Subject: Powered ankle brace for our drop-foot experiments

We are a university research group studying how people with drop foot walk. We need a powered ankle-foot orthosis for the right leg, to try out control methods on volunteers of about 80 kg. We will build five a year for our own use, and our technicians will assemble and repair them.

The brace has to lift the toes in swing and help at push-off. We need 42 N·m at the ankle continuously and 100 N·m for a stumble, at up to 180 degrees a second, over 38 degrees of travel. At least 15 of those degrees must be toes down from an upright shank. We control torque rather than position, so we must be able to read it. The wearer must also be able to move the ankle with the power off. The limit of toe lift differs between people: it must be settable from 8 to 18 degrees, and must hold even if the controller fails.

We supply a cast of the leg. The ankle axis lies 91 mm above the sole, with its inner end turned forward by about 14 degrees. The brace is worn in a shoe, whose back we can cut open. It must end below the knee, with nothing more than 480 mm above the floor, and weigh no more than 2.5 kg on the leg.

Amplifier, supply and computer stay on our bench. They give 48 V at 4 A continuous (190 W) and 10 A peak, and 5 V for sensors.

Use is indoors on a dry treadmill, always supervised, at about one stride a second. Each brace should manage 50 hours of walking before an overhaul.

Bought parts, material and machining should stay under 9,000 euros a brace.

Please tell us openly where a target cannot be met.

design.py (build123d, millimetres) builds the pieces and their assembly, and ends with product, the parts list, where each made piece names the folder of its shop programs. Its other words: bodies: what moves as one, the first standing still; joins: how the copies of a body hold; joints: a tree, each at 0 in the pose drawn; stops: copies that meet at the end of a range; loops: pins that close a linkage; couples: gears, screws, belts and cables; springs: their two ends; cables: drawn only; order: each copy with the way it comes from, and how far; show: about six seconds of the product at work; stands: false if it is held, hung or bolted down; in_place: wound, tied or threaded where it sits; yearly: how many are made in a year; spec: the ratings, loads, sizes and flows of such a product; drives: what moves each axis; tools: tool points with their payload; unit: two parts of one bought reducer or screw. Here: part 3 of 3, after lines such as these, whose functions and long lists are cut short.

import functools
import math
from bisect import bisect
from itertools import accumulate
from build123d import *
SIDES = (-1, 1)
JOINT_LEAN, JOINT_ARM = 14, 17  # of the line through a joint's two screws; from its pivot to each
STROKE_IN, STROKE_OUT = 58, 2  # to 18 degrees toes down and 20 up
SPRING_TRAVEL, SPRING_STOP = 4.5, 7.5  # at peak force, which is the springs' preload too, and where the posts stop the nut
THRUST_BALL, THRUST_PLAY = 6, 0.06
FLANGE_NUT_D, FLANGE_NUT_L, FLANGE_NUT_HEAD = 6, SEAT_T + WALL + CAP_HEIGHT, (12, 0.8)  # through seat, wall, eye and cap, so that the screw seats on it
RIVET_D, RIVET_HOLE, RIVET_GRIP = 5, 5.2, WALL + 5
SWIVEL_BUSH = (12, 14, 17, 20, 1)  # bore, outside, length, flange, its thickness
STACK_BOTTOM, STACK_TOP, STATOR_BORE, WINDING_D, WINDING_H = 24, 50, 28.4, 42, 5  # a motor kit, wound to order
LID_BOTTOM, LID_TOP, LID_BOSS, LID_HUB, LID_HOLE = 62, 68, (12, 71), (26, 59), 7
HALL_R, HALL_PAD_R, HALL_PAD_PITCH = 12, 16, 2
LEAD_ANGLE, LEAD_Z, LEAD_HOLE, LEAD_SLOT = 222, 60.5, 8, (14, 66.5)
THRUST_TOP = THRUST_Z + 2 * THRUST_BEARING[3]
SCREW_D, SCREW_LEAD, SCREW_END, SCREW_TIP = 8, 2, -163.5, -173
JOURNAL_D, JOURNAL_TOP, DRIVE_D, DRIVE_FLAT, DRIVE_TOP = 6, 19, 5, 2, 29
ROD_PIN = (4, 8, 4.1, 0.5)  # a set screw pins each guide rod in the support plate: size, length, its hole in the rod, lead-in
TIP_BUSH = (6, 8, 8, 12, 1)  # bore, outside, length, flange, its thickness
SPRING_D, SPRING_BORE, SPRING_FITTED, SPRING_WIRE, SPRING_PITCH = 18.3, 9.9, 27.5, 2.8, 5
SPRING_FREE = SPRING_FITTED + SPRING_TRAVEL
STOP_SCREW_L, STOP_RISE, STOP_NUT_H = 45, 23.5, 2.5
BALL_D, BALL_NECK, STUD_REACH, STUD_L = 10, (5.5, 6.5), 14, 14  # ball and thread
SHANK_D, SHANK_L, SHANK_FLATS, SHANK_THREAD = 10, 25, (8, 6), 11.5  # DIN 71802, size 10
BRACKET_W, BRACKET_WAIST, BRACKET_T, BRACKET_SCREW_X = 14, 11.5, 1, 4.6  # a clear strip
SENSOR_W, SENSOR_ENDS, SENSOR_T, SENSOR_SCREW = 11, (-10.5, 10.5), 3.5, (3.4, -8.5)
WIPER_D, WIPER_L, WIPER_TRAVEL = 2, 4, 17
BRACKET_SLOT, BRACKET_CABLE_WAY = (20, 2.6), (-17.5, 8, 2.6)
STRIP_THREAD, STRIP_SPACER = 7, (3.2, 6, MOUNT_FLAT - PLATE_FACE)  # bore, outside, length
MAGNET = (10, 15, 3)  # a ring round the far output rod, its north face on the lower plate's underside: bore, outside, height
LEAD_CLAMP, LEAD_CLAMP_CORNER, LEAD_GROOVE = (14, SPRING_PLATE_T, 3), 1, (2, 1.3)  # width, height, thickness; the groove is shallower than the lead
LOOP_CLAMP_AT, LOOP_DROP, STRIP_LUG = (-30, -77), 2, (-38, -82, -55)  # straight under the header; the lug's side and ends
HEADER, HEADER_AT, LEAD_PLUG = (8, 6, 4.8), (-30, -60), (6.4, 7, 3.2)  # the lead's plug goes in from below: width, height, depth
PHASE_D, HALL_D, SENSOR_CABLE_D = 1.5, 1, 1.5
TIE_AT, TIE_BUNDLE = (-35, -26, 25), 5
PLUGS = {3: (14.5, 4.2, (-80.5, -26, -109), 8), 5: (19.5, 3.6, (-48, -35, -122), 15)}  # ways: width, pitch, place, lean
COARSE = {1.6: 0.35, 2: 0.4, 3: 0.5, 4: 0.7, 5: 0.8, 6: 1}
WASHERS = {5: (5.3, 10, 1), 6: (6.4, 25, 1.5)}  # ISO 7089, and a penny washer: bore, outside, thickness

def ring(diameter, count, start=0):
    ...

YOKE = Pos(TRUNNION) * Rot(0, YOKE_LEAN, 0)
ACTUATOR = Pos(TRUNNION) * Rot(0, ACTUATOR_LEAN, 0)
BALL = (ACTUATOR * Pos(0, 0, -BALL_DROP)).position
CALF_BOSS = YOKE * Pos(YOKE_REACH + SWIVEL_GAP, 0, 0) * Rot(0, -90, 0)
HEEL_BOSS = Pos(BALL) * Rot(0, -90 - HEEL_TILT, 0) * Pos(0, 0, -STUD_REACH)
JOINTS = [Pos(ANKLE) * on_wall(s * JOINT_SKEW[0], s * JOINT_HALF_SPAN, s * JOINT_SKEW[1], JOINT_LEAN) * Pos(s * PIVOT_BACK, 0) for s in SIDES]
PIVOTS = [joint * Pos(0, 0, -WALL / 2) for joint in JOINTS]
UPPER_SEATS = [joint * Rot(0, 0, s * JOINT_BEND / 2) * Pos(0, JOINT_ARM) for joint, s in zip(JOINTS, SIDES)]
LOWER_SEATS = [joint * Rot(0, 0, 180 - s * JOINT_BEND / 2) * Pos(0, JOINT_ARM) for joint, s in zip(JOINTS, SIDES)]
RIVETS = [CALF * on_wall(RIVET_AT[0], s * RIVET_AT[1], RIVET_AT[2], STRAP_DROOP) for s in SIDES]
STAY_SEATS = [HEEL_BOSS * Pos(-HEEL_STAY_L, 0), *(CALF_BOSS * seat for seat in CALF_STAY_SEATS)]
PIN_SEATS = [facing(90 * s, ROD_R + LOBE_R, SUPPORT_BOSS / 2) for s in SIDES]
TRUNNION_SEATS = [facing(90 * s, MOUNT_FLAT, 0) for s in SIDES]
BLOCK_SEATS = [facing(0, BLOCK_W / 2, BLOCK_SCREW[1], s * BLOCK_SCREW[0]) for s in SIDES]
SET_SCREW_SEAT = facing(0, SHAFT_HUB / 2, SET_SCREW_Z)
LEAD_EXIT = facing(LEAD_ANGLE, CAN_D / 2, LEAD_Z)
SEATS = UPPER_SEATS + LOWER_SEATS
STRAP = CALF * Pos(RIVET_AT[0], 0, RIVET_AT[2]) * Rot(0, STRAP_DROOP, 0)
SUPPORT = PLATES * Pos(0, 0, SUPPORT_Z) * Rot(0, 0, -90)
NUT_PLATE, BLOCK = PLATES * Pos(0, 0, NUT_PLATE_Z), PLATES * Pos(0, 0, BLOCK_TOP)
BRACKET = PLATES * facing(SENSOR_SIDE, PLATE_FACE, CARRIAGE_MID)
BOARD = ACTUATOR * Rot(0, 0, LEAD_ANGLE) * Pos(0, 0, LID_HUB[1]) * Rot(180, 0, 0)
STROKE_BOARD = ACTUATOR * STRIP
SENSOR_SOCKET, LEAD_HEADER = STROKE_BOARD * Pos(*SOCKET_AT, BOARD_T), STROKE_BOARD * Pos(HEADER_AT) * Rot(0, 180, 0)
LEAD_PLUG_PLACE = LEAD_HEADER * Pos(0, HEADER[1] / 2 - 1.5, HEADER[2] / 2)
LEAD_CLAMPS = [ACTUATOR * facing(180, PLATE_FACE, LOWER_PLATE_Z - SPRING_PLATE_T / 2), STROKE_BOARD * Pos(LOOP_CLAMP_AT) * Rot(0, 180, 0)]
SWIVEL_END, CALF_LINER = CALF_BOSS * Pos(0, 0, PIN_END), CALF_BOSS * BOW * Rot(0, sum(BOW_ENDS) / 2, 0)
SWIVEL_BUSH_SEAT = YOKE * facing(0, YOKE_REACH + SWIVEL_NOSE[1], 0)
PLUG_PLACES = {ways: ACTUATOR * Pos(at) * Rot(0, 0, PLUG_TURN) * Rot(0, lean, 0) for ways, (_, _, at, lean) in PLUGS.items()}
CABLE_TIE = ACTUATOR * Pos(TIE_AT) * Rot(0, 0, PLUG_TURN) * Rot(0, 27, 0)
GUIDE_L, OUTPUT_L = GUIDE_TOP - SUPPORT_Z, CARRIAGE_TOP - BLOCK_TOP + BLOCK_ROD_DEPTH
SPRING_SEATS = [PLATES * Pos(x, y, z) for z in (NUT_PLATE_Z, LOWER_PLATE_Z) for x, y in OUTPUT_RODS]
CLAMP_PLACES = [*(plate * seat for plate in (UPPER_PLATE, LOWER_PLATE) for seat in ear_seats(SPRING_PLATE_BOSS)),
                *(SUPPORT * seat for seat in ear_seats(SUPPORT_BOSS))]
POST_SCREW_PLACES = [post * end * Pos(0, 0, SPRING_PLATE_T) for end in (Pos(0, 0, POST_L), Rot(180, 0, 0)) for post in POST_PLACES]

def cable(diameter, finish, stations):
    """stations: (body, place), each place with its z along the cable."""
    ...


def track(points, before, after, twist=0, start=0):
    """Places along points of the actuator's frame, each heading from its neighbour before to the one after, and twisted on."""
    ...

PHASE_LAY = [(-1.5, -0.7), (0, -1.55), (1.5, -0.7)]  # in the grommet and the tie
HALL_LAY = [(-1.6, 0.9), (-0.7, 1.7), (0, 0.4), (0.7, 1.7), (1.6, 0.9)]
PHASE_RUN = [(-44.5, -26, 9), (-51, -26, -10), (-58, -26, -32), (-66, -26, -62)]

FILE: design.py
HALL_RUN = [(-39, -30, 7), (-43, -33, -17), (-50, -35, -44), (-47, -35, -72), (-44, -35, -94)]
LEAD_BEND, LEAD_TWIST = 9.5, 70
GROMMET = ACTUATOR * LEAD_EXIT
BUNDLE = [GROMMET * Pos(0, 0, -3), GROMMET * Pos(0, 0, 0.6), GROMMET * Pos(0, -LEAD_BEND, LEAD_BEND) * Rot(80, 0, 0),
          *track([(-29, -25, 40)], (-26.5, -24, 54), TIE_AT, start=90)]
TIE_PLACE = CABLE_TIE * Rot(180, 0, 0) * Rot(0, 0, -90)


def motor_lead(k, lay, start, run, spread, diameter, finish):
    ways = len(lay)
    plug = PLUG_PLACES[ways] * Pos((k - (ways - 1) / 2) * PLUGS[ways][1], 0) * Rot(180, 0, 0)
    loose = [place * Pos(ring(spread, ways)[k]) for place in track(run, TIE_AT, PLUGS[ways][2], LEAD_TWIST)]
    return cable(diameter, finish, [("frame", place) for place in (start, *(p * Pos(lay[k]) for p in (*BUNDLE, TIE_PLACE)), *loose, plug)])


def terminal(radius, across, z, lean):
    """Where a lead starts in the motor, leaning toward the grommet."""
    return ACTUATOR * Rot(0, 0, LEAD_ANGLE) * Pos(radius, across, z) * Rot(0, lean, 0)


LEAD_WHITE, LEAD_GREEN = "#f2efe0 plastic", "#3f9e6a plastic"
MOTOR_LEADS = [
    *(motor_lead(k, PHASE_LAY, terminal(WINDING_D / 2 - 2, PHASE_LAY[k][0], STACK_TOP + WINDING_H, 32), PHASE_RUN, 2.6, PHASE_D, colour)
      for k, colour in enumerate((LEAD_WHITE, LEAD_GREEN, LEAD_WHITE))),
    *(motor_lead(k, HALL_LAY, terminal(HALL_PAD_R, (k - 2) * HALL_PAD_PITCH, LID_HUB[1], 35), HALL_RUN, 3.2, HALL_D, LEAD_WHITE) for k in range(5))]

# The spring sensor's lead goes through its bracket and over the lower plate to the first clamp. Its loop, of ten diameters' radius, rolls between
# the far output rod and the stroke board, clear of the screw, and its bottom rises by half the stroke; it is listed with the carriage
SENSOR_RUN = [(-3.5, -11, -125.5), (-9, -6.2, -125.5), (-16, -4.8, -125), (-20.6, -2.4, -127)]
CLAMP_IN, CLAMP_OUT = (Pos(0, s * LEAD_CLAMP[1] / 2, LEAD_GROOVE[1] / 2) for s in (1, -1))
LOOP_START, LOOP_END = ((ACTUATOR.inverse() * clamp * CLAMP_OUT).position for clamp in LEAD_CLAMPS)
LOOP_ACROSS = Vector(LOOP_END.X, LOOP_END.Y) - Vector(LOOP_START.X, LOOP_START.Y)
LOOP_CENTRE = ACTUATOR * Plane(LOOP_START + LOOP_ACROSS / 2 - Vector(0, 0, LOOP_DROP), LOOP_ACROSS, (0, 0, 1)).location
LOOP_TURN = [LOOP_CENTRE * Rot(0, angle, 0) * Pos(LOOP_ACROSS.length / 2, 0) for angle in (180, 90, 0)]
DOWNWARD, UPWARD = Rot(90, 0, 0), Rot(-90, 0, 0)

SENSOR_LEAD = cable(SENSOR_CABLE_D, "black rubber", [
    *(("carriage", place) for place in (
        BRACKET * Pos(0, SENSOR_ENDS[0], BRACKET_T + SENSOR_T / 2) * DOWNWARD, BRACKET * Pos(0, BRACKET_CABLE_WAY[0], BRACKET_T / 2) * Rot(136, 0, 0),
        *track(SENSOR_RUN, (0, -20, -120), (-20.7, 0, -132)), LEAD_CLAMPS[0] * CLAMP_IN * DOWNWARD, LEAD_CLAMPS[0] * CLAMP_OUT * DOWNWARD, *LOOP_TURN)),
    *(("frame", place * UPWARD) for place in (LEAD_CLAMPS[1] * CLAMP_OUT, LEAD_CLAMPS[1] * CLAMP_IN, LEAD_PLUG_PLACE * Pos(0, -LEAD_PLUG[1])))])


# ---- Product
def named(piece, *numbers):
    return [f"{piece}-{n}" for n in numbers]


def each(*pieces):
    """All copies of these pieces."""
    return [copy for piece in pieces for copy in named(piece, *range(1, COUNTS.get(piece, 1) + 1))]


def made(name, material, finish, **more):
    return {name: {"folder": name.lower().replace(" ", "_"), "material": material, "finish": finish, **more}}


def bought(name, sold_as, material=None, finish=None, grams=None, **more):
    told = {"material": material, "finish": finish, "grams": grams}
    return {name: {"bought": sold_as, **{word: value for word, value in told.items() if value}, **more}}


def thread(male, size, start, end, pitch=None, at=(0, 0)):
    return {"male": male, "d": size, "pitch": pitch or COARSE[size], "from": [*at, start], "to": [*at, end]}


def put(what, place, travel=0, **more):
    """A step of the assembly: from where the place's z looks, or from behind it if the travel is negative."""
    return {"put": what, "from": list(Plane(place).z_dir * math.copysign(1, travel)), "travel": abs(travel), **more}


def one_by_one(piece, places, travel, first=1):
    return [put(named(piece, first + k), place, travel) for k, place in enumerate(places)]


def group(name, first, *steps):
    return {"group": name, "steps": [{"put": first}, *steps]}


def joint(name, kind, on, moves, place, axis, **more):
    return {"name": name, "type": kind, "on": on, "moves": moves, "at": list(place.position), "axis": list(axis), **more}


COUNTS = {"Ankle flexure": 2, "Joint cap": 4, "Flange nut": 4, "Ankle screw": 4, "Ankle pad": 4, "Anchor disc": 2, "Strap rivet": 2,
          "Trunnion bush": 2, "Trunnion sleeve": 2, "Trunnion screw": 2, "Thrust bearing outer ring": 2, "Thrust bearing inner ring": 2,
          "Retainer screw": 3, "Board screw": 2, "Tie screw": 4, "Guide rod": 2, "Output rod": 2, "Spring plate": 2, "Rod bush": 6,
          "Clamp screw": 6, "Stop buffer": 2, "Nut screw": 4, "Fork bush": 2, "Die spring": 4, "Bracket screw": 4, "Sensor screw": 2, "Sensor nut": 2,
          "Block screw": 2, "Stay screw": 3, "Stay bush": 3, "Spring post": 2, "Post screw": 4, "Rod screw": 2, "Stop screw": 2, "Stop nut": 2,
          "Stop cap": 2, "Stop pad": 2, "Thrust seat": 4, "Thrust ball": 2, "Strip screw": 2, "Lead clamp": 2, "Saddle screw": 2, "Loop screw": 2, "Loop nut": 2}
JOINT_PIECES = ("Joint cap", "Thrust seat", "Flange nut", "Ankle screw", "Ankle pad")
ALUMINIUM, STRONG_ALUMINIUM, STAINLESS, STEEL = "aluminium 6061-T6", "aluminium 7075-T6", "stainless steel 303", "alloy steel 42CrMo4"
MILKY, CREAM, WHITE, AMBER = "#b9b9bf plastic", "#e4e2c8 plastic", "#f1f0ec plastic", "#b8791e plastic"
BLACK, BLUE = "#19151a anodised aluminium", "#0d6fa8 anodised aluminium"
MOTOR = "frameless brushless motor 54 x 26, 8 poles, 48 V, 0.2 Nm at 4 A, 0.48 Nm at 10 A, 8400 rpm"
BALL_SCREW = f"ground ball screw {SCREW_D} x {SCREW_LEAD} with flange nut, ends machined, 1.4 kN, static 2.3 kN, up to 8500 rpm"
BALL_JOINT = f"angle ball joint M6, {BALL_D} mm ball, 18 degrees each way, tapped socket with flats, hardened stud, yellow zinc"
POTENTIOMETER = f"linear potentiometer 5 kOhm, {WIPER_TRAVEL} mm travel, 5 V"
LEAD_CONNECTOR = "keyed, latching 3-way plug and side-entry board header, 2 mm pitch, 3 A"
THRUST, REAR = "angular contact ball bearing 706 AC, 6 x 17 x 6", "BEARING 696"
COMPOSITE_BUSH, LINED_STEEL = "flanged composite bush {} x {} x {}, flange {}", "mild steel strip with sintered bronze and PTFE lining"
ROD = "pultruded carbon fibre rod 9.5, ground, {:g} long"
SCREW_AXIS, ANKLE_AXIS = Plane(ACTUATOR).z_dir, (PIVOTS[1].position - PIVOTS[0].position).normalized()
STRIDE = [(-27, 0.4), (-1, 1), (-35, 0.7), (-19, 0.5)]  # the foot is let down, the shank rolls over it, pushes off, the toes are lifted

product = {
    "name": "Active ankle-foot orthosis",
    "yearly": 5,
    "pieces": {
        **made("Foot shell", "PP", MILKY), **made("Calf shell", "PP", MILKY),  # their trimmed edges are buffed round by hand
        **bought("Ankle flexure", "orthotic flexure joint, large, cord-reinforced polyurethane rubber", "rubber", CREAM, 4),  # cast polyurethane
        **made("Joint cap", "PP", CREAM), **made("Thrust seat", "acetal (POM)", CREAM),
        **bought("Thrust ball", f"BALL {THRUST_BALL}", finish="stainless steel"),
        **bought("Flange nut", f"flanged sleeve nut M4 x {FLANGE_NUT_L} for flexure joints", STAINLESS, "stainless steel", 2, threads=[thread(False, 4, -0.8, FLANGE_NUT_L)]),
        **bought("Ankle screw", "ISO7380 M4x10", finish="stainless steel"),
        **made("Ankle pad", "foam", "white foam"),
        **made("Strap tab", "PP", WHITE, flexible=True),
        **made("Strap loop", "stainless spring steel 301", "stainless steel"),
        **made("Anchor disc", "PP", CREAM),
        **made("Strap", "fabric", "white fabric"),
        **bought("Hook and loop tape", "hook and loop tape 50 wide, closed pair", "fabric", "white fabric", 6),  # two halves that peel apart
        **bought("Strap washer", "ISO7089 M5"),
        **bought("Strap rivet", f"semi-tubular rivet {RIVET_D} x {RIVET_GRIP + 3}, head 11", "brass C260", "blackened steel", 2.5, set=True),
        **made("Heel plate", STEEL, "nickel"),
        **bought("Ball stud", BALL_JOINT, "steel C45", "brass", 10, threads=[thread(True, 6, WASHERS[6][2], WASHERS[6][2] - STUD_L)]),
        **bought("Ball socket", BALL_JOINT, "steel C45", "brass", 17, threads=[thread(False, 6, SHANK_L, SHANK_L - SHANK_THREAD)]),
        **bought("Stud washer", "large or penny washer M6, {1} x {2}, zinc steel".format(*WASHERS[6]), "mild steel", "zinc steel", 5.4),
        **bought("Stud nut", "ISO4032 M6"),
        **made("Calf anchor", STEEL, "nickel"),
        **made("Heel liner", "foam", "white foam"), **made("Calf liner", "foam", "white foam"),
        **made("Stay bush", STRONG_ALUMINIUM, "aluminium"),
        **bought("Stay screw", "ISO10642 M5x12", finish="stainless steel"),
        **made("Yoke", STRONG_ALUMINIUM, BLUE),
        **bought("Swivel bush", COMPOSITE_BUSH.format(*SWIVEL_BUSH), LINED_STEEL, "tin-plated steel", 6.5),
        **made("Swivel cap", "phosphor bronze", "bronze"),
        **bought("Swivel screw", "ISO10642 M4x8"),
        **made("Trunnion bush", "phosphor bronze", "nickel"),
        **made("Trunnion sleeve", STAINLESS, "stainless steel"),
        **bought("Trunnion screw", "ISO7380 M4x16", finish="stainless steel"),
        **made("Motor mount", ALUMINIUM, BLACK),
        **bought("Thrust bearing outer ring", THRUST, "bearing steel 100Cr6", "steel", 4.5),
        **bought("Thrust bearing inner ring", THRUST, "bearing steel 100Cr6", "steel", 1.5),
        **made("Bearing retainer", STRONG_ALUMINIUM, "aluminium"),
        **bought("Retainer screw", "ISO10642 M3x8"),
        **bought("Ball screw", BALL_SCREW, "hardened shaft steel", "steel", 62, threads=[thread(True, 6, THRUST_TOP, JOURNAL_TOP, 0.75)]),
        **made("Bearing spacer", STAINLESS, "stainless steel"),
        **bought("Lock nut", "ISO10511 M6x0.75"),
        **made("Rotor shaft", STAINLESS, "stainless steel"),
        **bought("Set screw", "ISO4026 M3x4"),
        **bought("Rotor magnets", MOTOR, "NdFeB magnets on a steel sleeve", "nickel", 105),
        **bought("Stator stack", MOTOR, "electrical steel M270-35A", "steel", 300),
        **bought("Stator windings", MOTOR, "copper", "copper", 40),
        **made("Motor can", ALUMINIUM, "aluminium"),
        **bought("Grommet", "rubber grommet 5 x 8 x 1.5", "rubber", "black rubber", 0.4),
        **made("Motor cap", ALUMINIUM, BLACK),
        **bought("Rear bearing outer ring", REAR),
        **bought("Rear bearing inner ring", REAR),
        **made("Hall board", "FR4", "green plastic"),
        **bought("Board screw", "ISO4762 M2x5"),
        **bought("Tie screw", "ISO4762 M3x55"),
        **bought("Guide rod", ROD.format(GUIDE_L) + ", cross-drilled", "carbon fibre", "#55575a plastic", 20),
        **bought("Output rod", ROD.format(OUTPUT_L), "carbon fibre", "#38383a plastic", 23),
        **made("Spring plate", ALUMINIUM, BLACK), **made("Support plate", ALUMINIUM, BLACK), **made("Nut plate", ALUMINIUM, BLACK),
        **made("Rod bush", "acetal (POM)", AMBER), **made("Fork bush", "acetal (POM)", AMBER),
        **bought("Clamp screw", "ISO4762 M3x10", finish="blackened steel"),
        **made("Spring post", STAINLESS, "stainless steel"),
        **bought("Post screw", "ISO4762 M3x16", finish="blackened steel"),
        **bought("Rod screw", "ISO4026 M{}x{}".format(*ROD_PIN), finish="blackened steel"),
        **bought("Tip bush", COMPOSITE_BUSH.format(*TIP_BUSH), LINED_STEEL, "bronze", 1.7),
        **made("Stop buffer", "rubber", "black rubber"), **made("Stop pad", "rubber", "black rubber"),  # polyurethane, 90 Shore A
        **made("Stop cap", ALUMINIUM, BLACK),
        **bought("Stop screw", f"long socket set screw DIN 913 M5 x {STOP_SCREW_L}, 45H", STEEL, "blackened steel", 5.5, threads=[thread(True, 5, 0, -STOP_SCREW_L)]),
        **bought("Stop nut", "ISO4035 M5", finish="blackened steel"),
        **bought("Ball nut", BALL_SCREW, "bearing steel 100Cr6", "steel", 19),
        **bought("Nut screw", "ISO4762 M3x10", finish="blackened steel"),
        **bought("Die spring", f"die spring {SPRING_D} x {SPRING_BORE}, free length {SPRING_FREE:g}, 75 N/mm", "spring steel", "#b01c28 paint", 21),
        **made("Sensor bracket", "PC", "clear"),
        **bought("Bracket screw", "ISO4762 M2x4", finish="stainless steel"),
        **bought("Potentiometer body", POTENTIOMETER, "PBT-GF30", "#b9b4a2 plastic", 1),
        **bought("Potentiometer wiper", POTENTIOMETER, "PBT-GF30", "black plastic", 0.1),
        **bought("Sensor screw", "ISO4762 M1.6x6", finish="stainless steel"), **bought("Sensor nut", "ISO4032 M1.6"),
        **bought("Stroke magnet", "ring magnet {1} x {0} x {2}, magnetised along, neodymium".format(*MAGNET), "NdFeB", "black paint", 2.2),
        **made("Stroke board", "FR4", "black plastic"),
        **bought("Strip screw", "ISO4762 M3x8", finish="blackened steel"),
        **bought("Strip spacer", "aluminium round spacer M3 x {2}, plain, outside {1}".format(*STRIP_SPACER), "aluminium", BLACK, 0.27),
        **bought("Spacer screw", "ISO4762 M3x12", finish="blackened steel"),
        **bought("Sensor socket", "keyed, latching 10-way board socket, two rows, 2 mm pitch, 3 A", "PA6", "black plastic", 0.8),
        **bought("Lead header", LEAD_CONNECTOR, "PA6", "black plastic", 0.3), **bought("Lead plug", LEAD_CONNECTOR, "PA6", "black plastic", 0.2),
        **made("Lead clamp", "acetal (POM)", "black plastic"),
        **bought("Saddle screw", "ISO4762 M2x6", finish="blackened steel"),
        **bought("Loop screw", "ISO4762 M2x8", finish="blackened steel"),
        **bought("Loop nut", "ISO4032 M2", finish="blackened steel"),
        **made("Output block", STRONG_ALUMINIUM, BLUE),
        **bought("Block screw", "ISO4762 M5x10"),
        **bought("Shank screw", "ISO4762 M6x16", finish="blackened steel"),
        **bought("Phase plug", "latching 3-way plug with mounting ears, 11 A", "PA6", "#dcdcd2 plastic", 3),
        **bought("Hall plug", "latching 5-way plug with mounting ears, 5 A", "PA6", "#dcdcd2 plastic", 3.5),
        **bought("Cable tie", "nylon cable tie 2.5 wide", "PA6", "#dcdcd2 plastic", 0.2),
    },
    "bodies": {
        "foot": [*each("Foot shell", "Ankle flexure", "Thrust ball", "Heel plate", "Ball stud", "Stud washer", "Stud nut", "Heel liner"), "Stay bush-1", "Stay screw-1",
                 *(copy for piece in JOINT_PIECES for copy in named(piece, 3, 4))],
        "calf": [*each("Calf shell", "Strap tab", "Strap loop", "Anchor disc", "Strap", "Hook and loop tape", "Strap washer", "Strap rivet",
                       "Calf anchor", "Calf liner", "Swivel cap", "Swivel screw"), *named("Stay bush", 2, 3), *named("Stay screw", 2, 3),
                 *(copy for piece in JOINT_PIECES for copy in named(piece, 1, 2))],
        "yoke": each("Yoke", "Swivel bush", "Trunnion bush"),
        "frame": [*each("Motor mount", "Trunnion sleeve", "Trunnion screw", "Thrust bearing outer ring", "Bearing retainer", "Retainer screw",
                        "Stator stack", "Stator windings", "Motor can", "Grommet", "Motor cap", "Rear bearing outer ring", "Hall board",
                        "Board screw", "Tie screw", "Guide rod", "Support plate", "Rod screw", "Tip bush", "Stop buffer", "Stop screw", "Stop nut",
                        "Stop cap", "Stop pad", "Phase plug", "Hall plug", "Cable tie", "Stroke board", "Strip screw", "Strip spacer", "Spacer screw",
                        "Sensor socket", "Lead header", "Lead plug", "Loop screw", "Loop nut"),
                  "Lead clamp-2", *named("Rod bush", 5, 6), *named("Clamp screw", 5, 6)],
        "rotor": each("Ball screw", "Thrust bearing inner ring", "Bearing spacer", "Lock nut", "Rotor shaft", "Set screw", "Rotor magnets",
                      "Rear bearing inner ring"),
        "nut": each("Nut plate", "Ball nut", "Nut screw", "Fork bush", "Potentiometer wiper", "Die spring"),
        "carriage": [*each("Spring plate", "Spring post", "Post screw", "Output rod", "Sensor bracket", "Bracket screw", "Potentiometer body", "Sensor screw",
                           "Sensor nut", "Stroke magnet", "Saddle screw", "Output block", "Block screw", "Ball socket", "Shank screw"),
                     "Lead clamp-1", *named("Rod bush", 1, 2, 3, 4), *named("Clamp screw", 1, 2, 3, 4)],
    },
    # Pivot, ankle, stay, post, retainer, block and set screws, the stop caps and both ends of the ball joint are set in medium threadlocker
    # Magnets, stator, guide rods and the output rods' ends in the block are glued with retaining compound.
    "joins": [
        *([f"Ankle pad-{n}", f"Flange nut-{n}", "glue"] for n in (1, 2, 3, 4)),  # self-adhesive, on the wall round the nut too
        *([rivet, "Calf shell-1", "stake"] for rivet in each("Strap rivet")),
        ["Hook and loop tape-1", "Strap-1", "sew"],  # one half to each run of the strap, before it is threaded
        ["Heel liner-1", "Heel plate-1", "glue"], ["Calf liner-1", "Calf anchor-1", "glue"],
        *([bush, "Yoke-1", "press"] for bush in each("Swivel bush", "Trunnion bush")),
        ["Rotor magnets-1", "Rotor shaft-1", "glue"], ["Rear bearing outer ring-1", "Motor cap-1", "press"], ["Stator stack-1", "Motor can-1", "glue"],
        *([rod, "Motor mount-1", "glue"] for rod in each("Guide rod")), *([rod, "Support plate-1", "clamp"] for rod in each("Guide rod")),
        *([rod, holder, "clamp"] for rod in each("Output rod") for holder in each("Spring plate", "Output block")),
        *([rod, "Output block-1", "glue"] for rod in each("Output rod")),
        *([f"Rod bush-{2 * k + n}", plate, "snap"] for k, plate in enumerate(each("Spring plate", "Support plate")) for n in (1, 2)),
        ["Tip bush-1", "Support plate-1", "press"], *([bush, "Nut plate-1", "snap"] for bush in each("Fork bush")),
        *([buffer, "Motor mount-1", "glue"] for buffer in each("Stop buffer")), *([*pair, "glue"] for pair in zip(each("Stop pad"), each("Stop cap"))),
        ["Potentiometer wiper-1", "Nut plate-1", "glue"], ["Stroke magnet-1", "Spring plate-2", "glue"],
        *([part, "Stroke board-1", "solder"] for part in each("Sensor socket", "Lead header")),
    ],
    "joints": [
        # From an upright shank the foot goes 18 degrees down and 20 up, which is all the stroke; the stop screws set the upper end to the wearer.
        joint("ankle", "hinge", "foot", "calf", Pos((PIVOTS[0].position + PIVOTS[1].position) / 2), ANKLE_AXIS, range=[-36.8, 1.4], flexes="Ankle flexure-1", after={"spring": 0}),
        # Swivel and trunnion have no stops: the linkage keeps them within these ranges
        joint("swivel", "hinge", "calf", "yoke", YOKE, Plane(YOKE).x_dir, range=[-3, 3]),
        joint("trunnion", "hinge", "yoke", "frame", YOKE, (0, 1, 0), range=[-1, 6]),
        joint("stroke", "slide", "frame", "nut", NUT_PLATE, -SCREW_AXIS, range=[-STROKE_IN, STROKE_OUT], after={"spring": 0}),
        # The posts stop the nut plate at 1800 N, short of the springs' solid length and 1 mm inside the wiper's travel.
        joint("spring", "slide", "nut", "carriage", NUT_PLATE, -SCREW_AXIS, range=[-SPRING_STOP, SPRING_STOP], after={"stroke": -STROKE_IN / 2}),
        joint("rotor", "hinge", "frame", "rotor", ACTUATOR, SCREW_AXIS),
    ],
    "loops": [{"between": ["carriage", "foot"], "type": "ball", "at": list(BALL), "axis": [0, 1, 0]}],
    "couples": [{"follows": "rotor", "drive": "stroke", "ratio": 360 / SCREW_LEAD, "between": ["Ball screw-1", "Ball nut-1"], "unit": True}],
    # The carriage runs open, with no guard over its pinch points: its cover is still to be worked out, and holds up release to volunteers.
    "stops": [{"joint": "stroke", "at": -STROKE_IN, "between": ["Output rod-1", "Stop buffer-1"]},
              {"joint": "stroke", "at": STROKE_OUT, "between": ["Spring plate-2", "Stop pad-1"]},
              *({"joint": "spring", "at": s * SPRING_STOP, "between": ["Spring post-1", "Nut plate-1"]} for s in SIDES)],
    "springs": [*({"copy": copy, "from": [low, list(seat.position)], "to": [high, list((seat * Pos(0, 0, SPRING_FITTED)).position)]}
                  for copy, seat, (low, high) in zip(each("Die spring"), SPRING_SEATS, [("nut", "carriage")] * 2 + [("carriage", "nut")] * 2)),
                # The inner flexure bends just as the outer one does
                {"copy": "Ankle flexure-2", "from": ["foot", list(LOWER_SEATS[1].position)], "to": ["calf", list(UPPER_SEATS[1].position)]}],
    # The motor drives the stroke, and the stroke the ankle: 0.2 Nm on a lead of 2 mm pushes with 560 N, on a lever of 77 to 98 mm
    # 100 Nm takes 1300 N, at 9.6 A. The stays' bushes then bear on the shells with 9 MPa, the thrust seats with 28, and the swivel's bush with 94.
    # The peak is for a stumble, not for every stride, and the brace is worn in a shoe, which backs the foot shell's side walls.
    "drives": [{"joint": "ankle", "by": ["Stator stack-1", "Rotor magnets-1"], "rated": 42, "peak": 100, "speed": 180, "brake": False}],
    "tools": [{"on": "Calf shell-1", "at": list(STRAP.position), "payload_kg": 3.7}],  # it has no tool, but moves the shank of an 80 kg wearer
    # Rails, both from the off-board controller: 48 V, 4 A and 10 A at peak from its current-mode amplifier, behind a fuse and the wearer's
    # stop button, which cuts it; 5 V, 80 mA from its input card.
    # Motor: amplifier - phase plug - three PTFE leads of 0.5 mm2 - stator windings. There is no brake and no fan.
    # Hall sensors: 5 V, ground and three signals to the amplifier - Hall plug - five leads of 0.14 mm2 - Hall board.
    # Spring sensor: 5 V, ground and wiper to the analogue input - sensor socket - stroke board - lead plug - three-core cable in its loop - potentiometer.
    # Stroke switches: 5 V, ground and six signals to the input card - sensor socket - stroke board.
    # The Hall sensors count the stroke from the switch of the upright foot, which no setting of the stops puts out of reach; each switch passed checks the count.
    # The lower end's switch, and the one chosen for the wearer's toe lift, are wired on to the amplifier's limit inputs, which brake the motor.
    # The stop screws are set to be met just as that switch trips. Braked from full speed, the nut overruns by 3.6 mm, which loads the springs with 1080 N.
    "cables": [*MOTOR_LEADS, SENSOR_LEAD],  # the motor's leads are potted in their grommet, which takes the pull
    "order": [
        {"put": ["Foot shell-1"]},
        *one_by_one("Thrust seat", LOWER_SEATS, -20, 3), *one_by_one("Flange nut", LOWER_SEATS, -20, 3),
        *one_by_one("Thrust ball", [seat * DOWNWARD for seat in LOWER_SEATS], 20),  # in a dab of grease
        *one_by_one("Ankle flexure", JOINTS, 30), *one_by_one("Joint cap", LOWER_SEATS, 30, 3), *one_by_one("Ankle screw", LOWER_SEATS, 30, 3),
        group("tab", ["Strap loop-1"], {"put": ["Strap tab-1"], "in_place": "threaded"}, put(["Anchor disc-1"], RIVETS[0] * Rot(0, 90, 0), -50)),
        group("calf", ["Calf shell-1"], put(["Calf anchor-1"], CALF_BOSS, -40), *one_by_one("Stay bush", STAY_SEATS[1:], 20, 2),
              *one_by_one("Stay screw", STAY_SEATS[1:], 20, 2), put(["Calf liner-1"], CALF_LINER, -30),
              put(["@tab"], RIVETS[0], 30), put(["Strap rivet-1"], RIVETS[0], 30), put(["Anchor disc-2"], RIVETS[1], 30),
              {"put": ["Strap-1"], "in_place": "threaded"}, {"put": ["Hook and loop tape-1"], "in_place": "threaded"},
              put(["Strap washer-1"], RIVETS[1], 30), put(["Strap rivet-2"], RIVETS[1], 30), *one_by_one("Thrust seat", UPPER_SEATS, -20)),
        put(["@calf"], Rot(0, JOINT_LEAN, 0), 80),
        *one_by_one("Flange nut", UPPER_SEATS, -20), *one_by_one("Joint cap", UPPER_SEATS, 30), *one_by_one("Ankle screw", UPPER_SEATS, 30),
        *one_by_one("Ankle pad", SEATS, -20),
        group("yoke", ["Yoke-1"], put(["Swivel bush-1"], SWIVEL_BUSH_SEAT, 30), *one_by_one("Trunnion bush", [YOKE * seat for seat in TRUNNION_SEATS], 20)),
        put(["@yoke"], CALF_BOSS, 40), put(["Swivel cap-1"], CALF_BOSS, 50), put(["Swivel screw-1"], CALF_BOSS, 60),
        group("upper plate", ["Spring plate-1"], put(named("Rod bush", 1, 2), ACTUATOR, 20)),
        group("lower plate", ["Spring plate-2"], put(named("Rod bush", 3, 4), ACTUATOR, 20)),
        group("sensor", ["Sensor bracket-1"], put(each("Potentiometer body", "Potentiometer wiper"), BRACKET, 20), put(each("Sensor screw"), BRACKET, 20),
              put(each("Sensor nut"), BRACKET, -20)),
        group("carriage", ["Nut plate-1"], put(each("Fork bush"), ACTUATOR, -20), put(["Ball screw-1", "Ball nut-1"], ACTUATOR, 100),
              put(each("Nut screw"), ACTUATOR, 140), put(each("Output rod"), ACTUATOR, -70),
              *(put(named("Spring post", n), ACTUATOR * Rot(0, 90, 0), travel) for n, travel in ((1, 20), (2, -20))),
              put(named("Die spring", 1, 2), ACTUATOR, 50), put(["@upper plate"], ACTUATOR, 110),
              put(named("Die spring", 3, 4), ACTUATOR, -180), put(["@lower plate"], ACTUATOR, -150),
              *one_by_one("Post screw", POST_SCREW_PLACES, 25),  # they draw the plates onto the posts, which preloads the springs
              *one_by_one("Clamp screw", CLAMP_PLACES[:4], 25), put(["Stroke magnet-1"], ACTUATOR, -140),
              put(["@sensor"], BRACKET, 25), put(each("Bracket screw"), BRACKET, 25),
              put(["Lead clamp-1"], LEAD_CLAMPS[0], 20), put(each("Saddle screw"), LEAD_CLAMPS[0], 20)),
        # The guide rods stand flush with the plate's underside, and are pinned and clamped while they still turn freely; only then are they glued.
        group("support", ["Support plate-1"], put([*named("Rod bush", 5, 6), "Tip bush-1"], ACTUATOR, 20), put(each("Stop screw"), ACTUATOR, -30),
              put(each("Stop cap"), ACTUATOR, 20), put(each("Stop pad"), ACTUATOR, 20), put(each("Stop nut"), ACTUATOR, -35),
              put(each("Guide rod"), ACTUATOR, 20), *one_by_one("Rod screw", [SUPPORT * seat for seat in PIN_SEATS], 20),
              *one_by_one("Clamp screw", CLAMP_PLACES[4:], 25, 5)),
        group("board", ["Stroke board-1"], put(["Sensor socket-1"], SENSOR_SOCKET, 20), put(["Lead header-1"], LEAD_HEADER, 20),
              put(["Lead plug-1"], LEAD_HEADER * DOWNWARD, 10), put(["Lead clamp-2"], LEAD_CLAMPS[1], 20),
              put(each("Loop screw"), STROKE_BOARD, 20), put(each("Loop nut"), LEAD_CLAMPS[1], 20)),
        group("block", ["Output block-1"], put(each("Ball socket", "Ball stud"), ACTUATOR, -20), put(["Shank screw-1"], ACTUATOR, 40),
              put(["Stud washer-1"], HEEL_BOSS, -20)),
        group("stator", ["Motor can-1"], put(each("Stator stack", "Stator windings"), ACTUATOR, 60), put(["Grommet-1"], GROMMET, 15)),
        group("cap", ["Motor cap-1"], put(each("Rear bearing outer ring", "Rear bearing inner ring"), BOARD, 20), put(["Hall board-1"], BOARD, 20), put(each("Board screw"), BOARD, 20)),
        group("actuator", ["Motor mount-1"],
              *(put([f"Thrust bearing outer ring-{n}", f"Thrust bearing inner ring-{n}"], ACTUATOR, 30) for n in (1, 2)),
              put(["Bearing retainer-1"], ACTUATOR, 20), put(each("Retainer screw"), ACTUATOR, 20),
              put(each("Stop buffer"), ACTUATOR, -20), put(["@carriage"], ACTUATOR, -50),
              put(["@support"], ACTUATOR, -290),  # the rods run through the carriage into the glue in the mount's seats
              put(["Strip spacer-1"], STROKE_BOARD, 20), put(["@board"], STROKE_BOARD, 30), put(each("Strip screw", "Spacer screw"), STROKE_BOARD, 20),
              put(["@block"], ACTUATOR, -20),  # the rods go through the glue to the floor of its seats
              put(each("Block screw"), BLOCK * BLOCK_SEATS[0], 25),  # tightened before the glue sets
              put(["Bearing spacer-1"], ACTUATOR, 30), put(["Lock nut-1"], ACTUATOR, 30), put(["Rotor shaft-1"], ACTUATOR, 20),
              put(["Set screw-1"], ACTUATOR * SET_SCREW_SEAT, 40), put(["Rotor magnets-1"], ACTUATOR, 60),
              put(["@stator"], ACTUATOR, 70), put(["@cap"], ACTUATOR, 25), put(each("Tie screw"), ACTUATOR, 70),
              put(each("Phase plug", "Hall plug"), ACTUATOR * Rot(0, 90, 0), -40), {"put": ["Cable tie-1"], "in_place": "tied"}),
        put(["@actuator"], ACTUATOR * Rot(0, 90, 0), -120),
        *one_by_one("Trunnion sleeve", [ACTUATOR * seat for seat in TRUNNION_SEATS], 25),
        *one_by_one("Trunnion screw", [ACTUATOR * seat for seat in TRUNNION_SEATS], 25),
        put(["Heel plate-1"], HEEL_BOSS, -40), put(["Stay bush-1"], HEEL_BOSS, 20), put(["Stay screw-1"], HEEL_BOSS, 20),
        put(["Stud nut-1"], HEEL_BOSS, -30), put(["Heel liner-1"], HEEL_BOSS, -30),
    ],
    "show": [{"move": {"ankle": angle, "spring": 0}, "seconds": seconds} for angle, seconds in [(-19, 0.6), *STRIDE, *STRIDE[:-1], (0, 0.6)]],
    "stands": False,  # it is worn; off the leg it stands on a level top only
    "spec": {"grams": 1820, "volts": 48, "watts": 190, "loads": [{"joint": "ankle", "newton_metres": 42}],
             "work": [{"drive": "stroke", "by": "motor", "out": "ankle", "travel": 38, "newtons": 42000, "rated": 560}]},
}
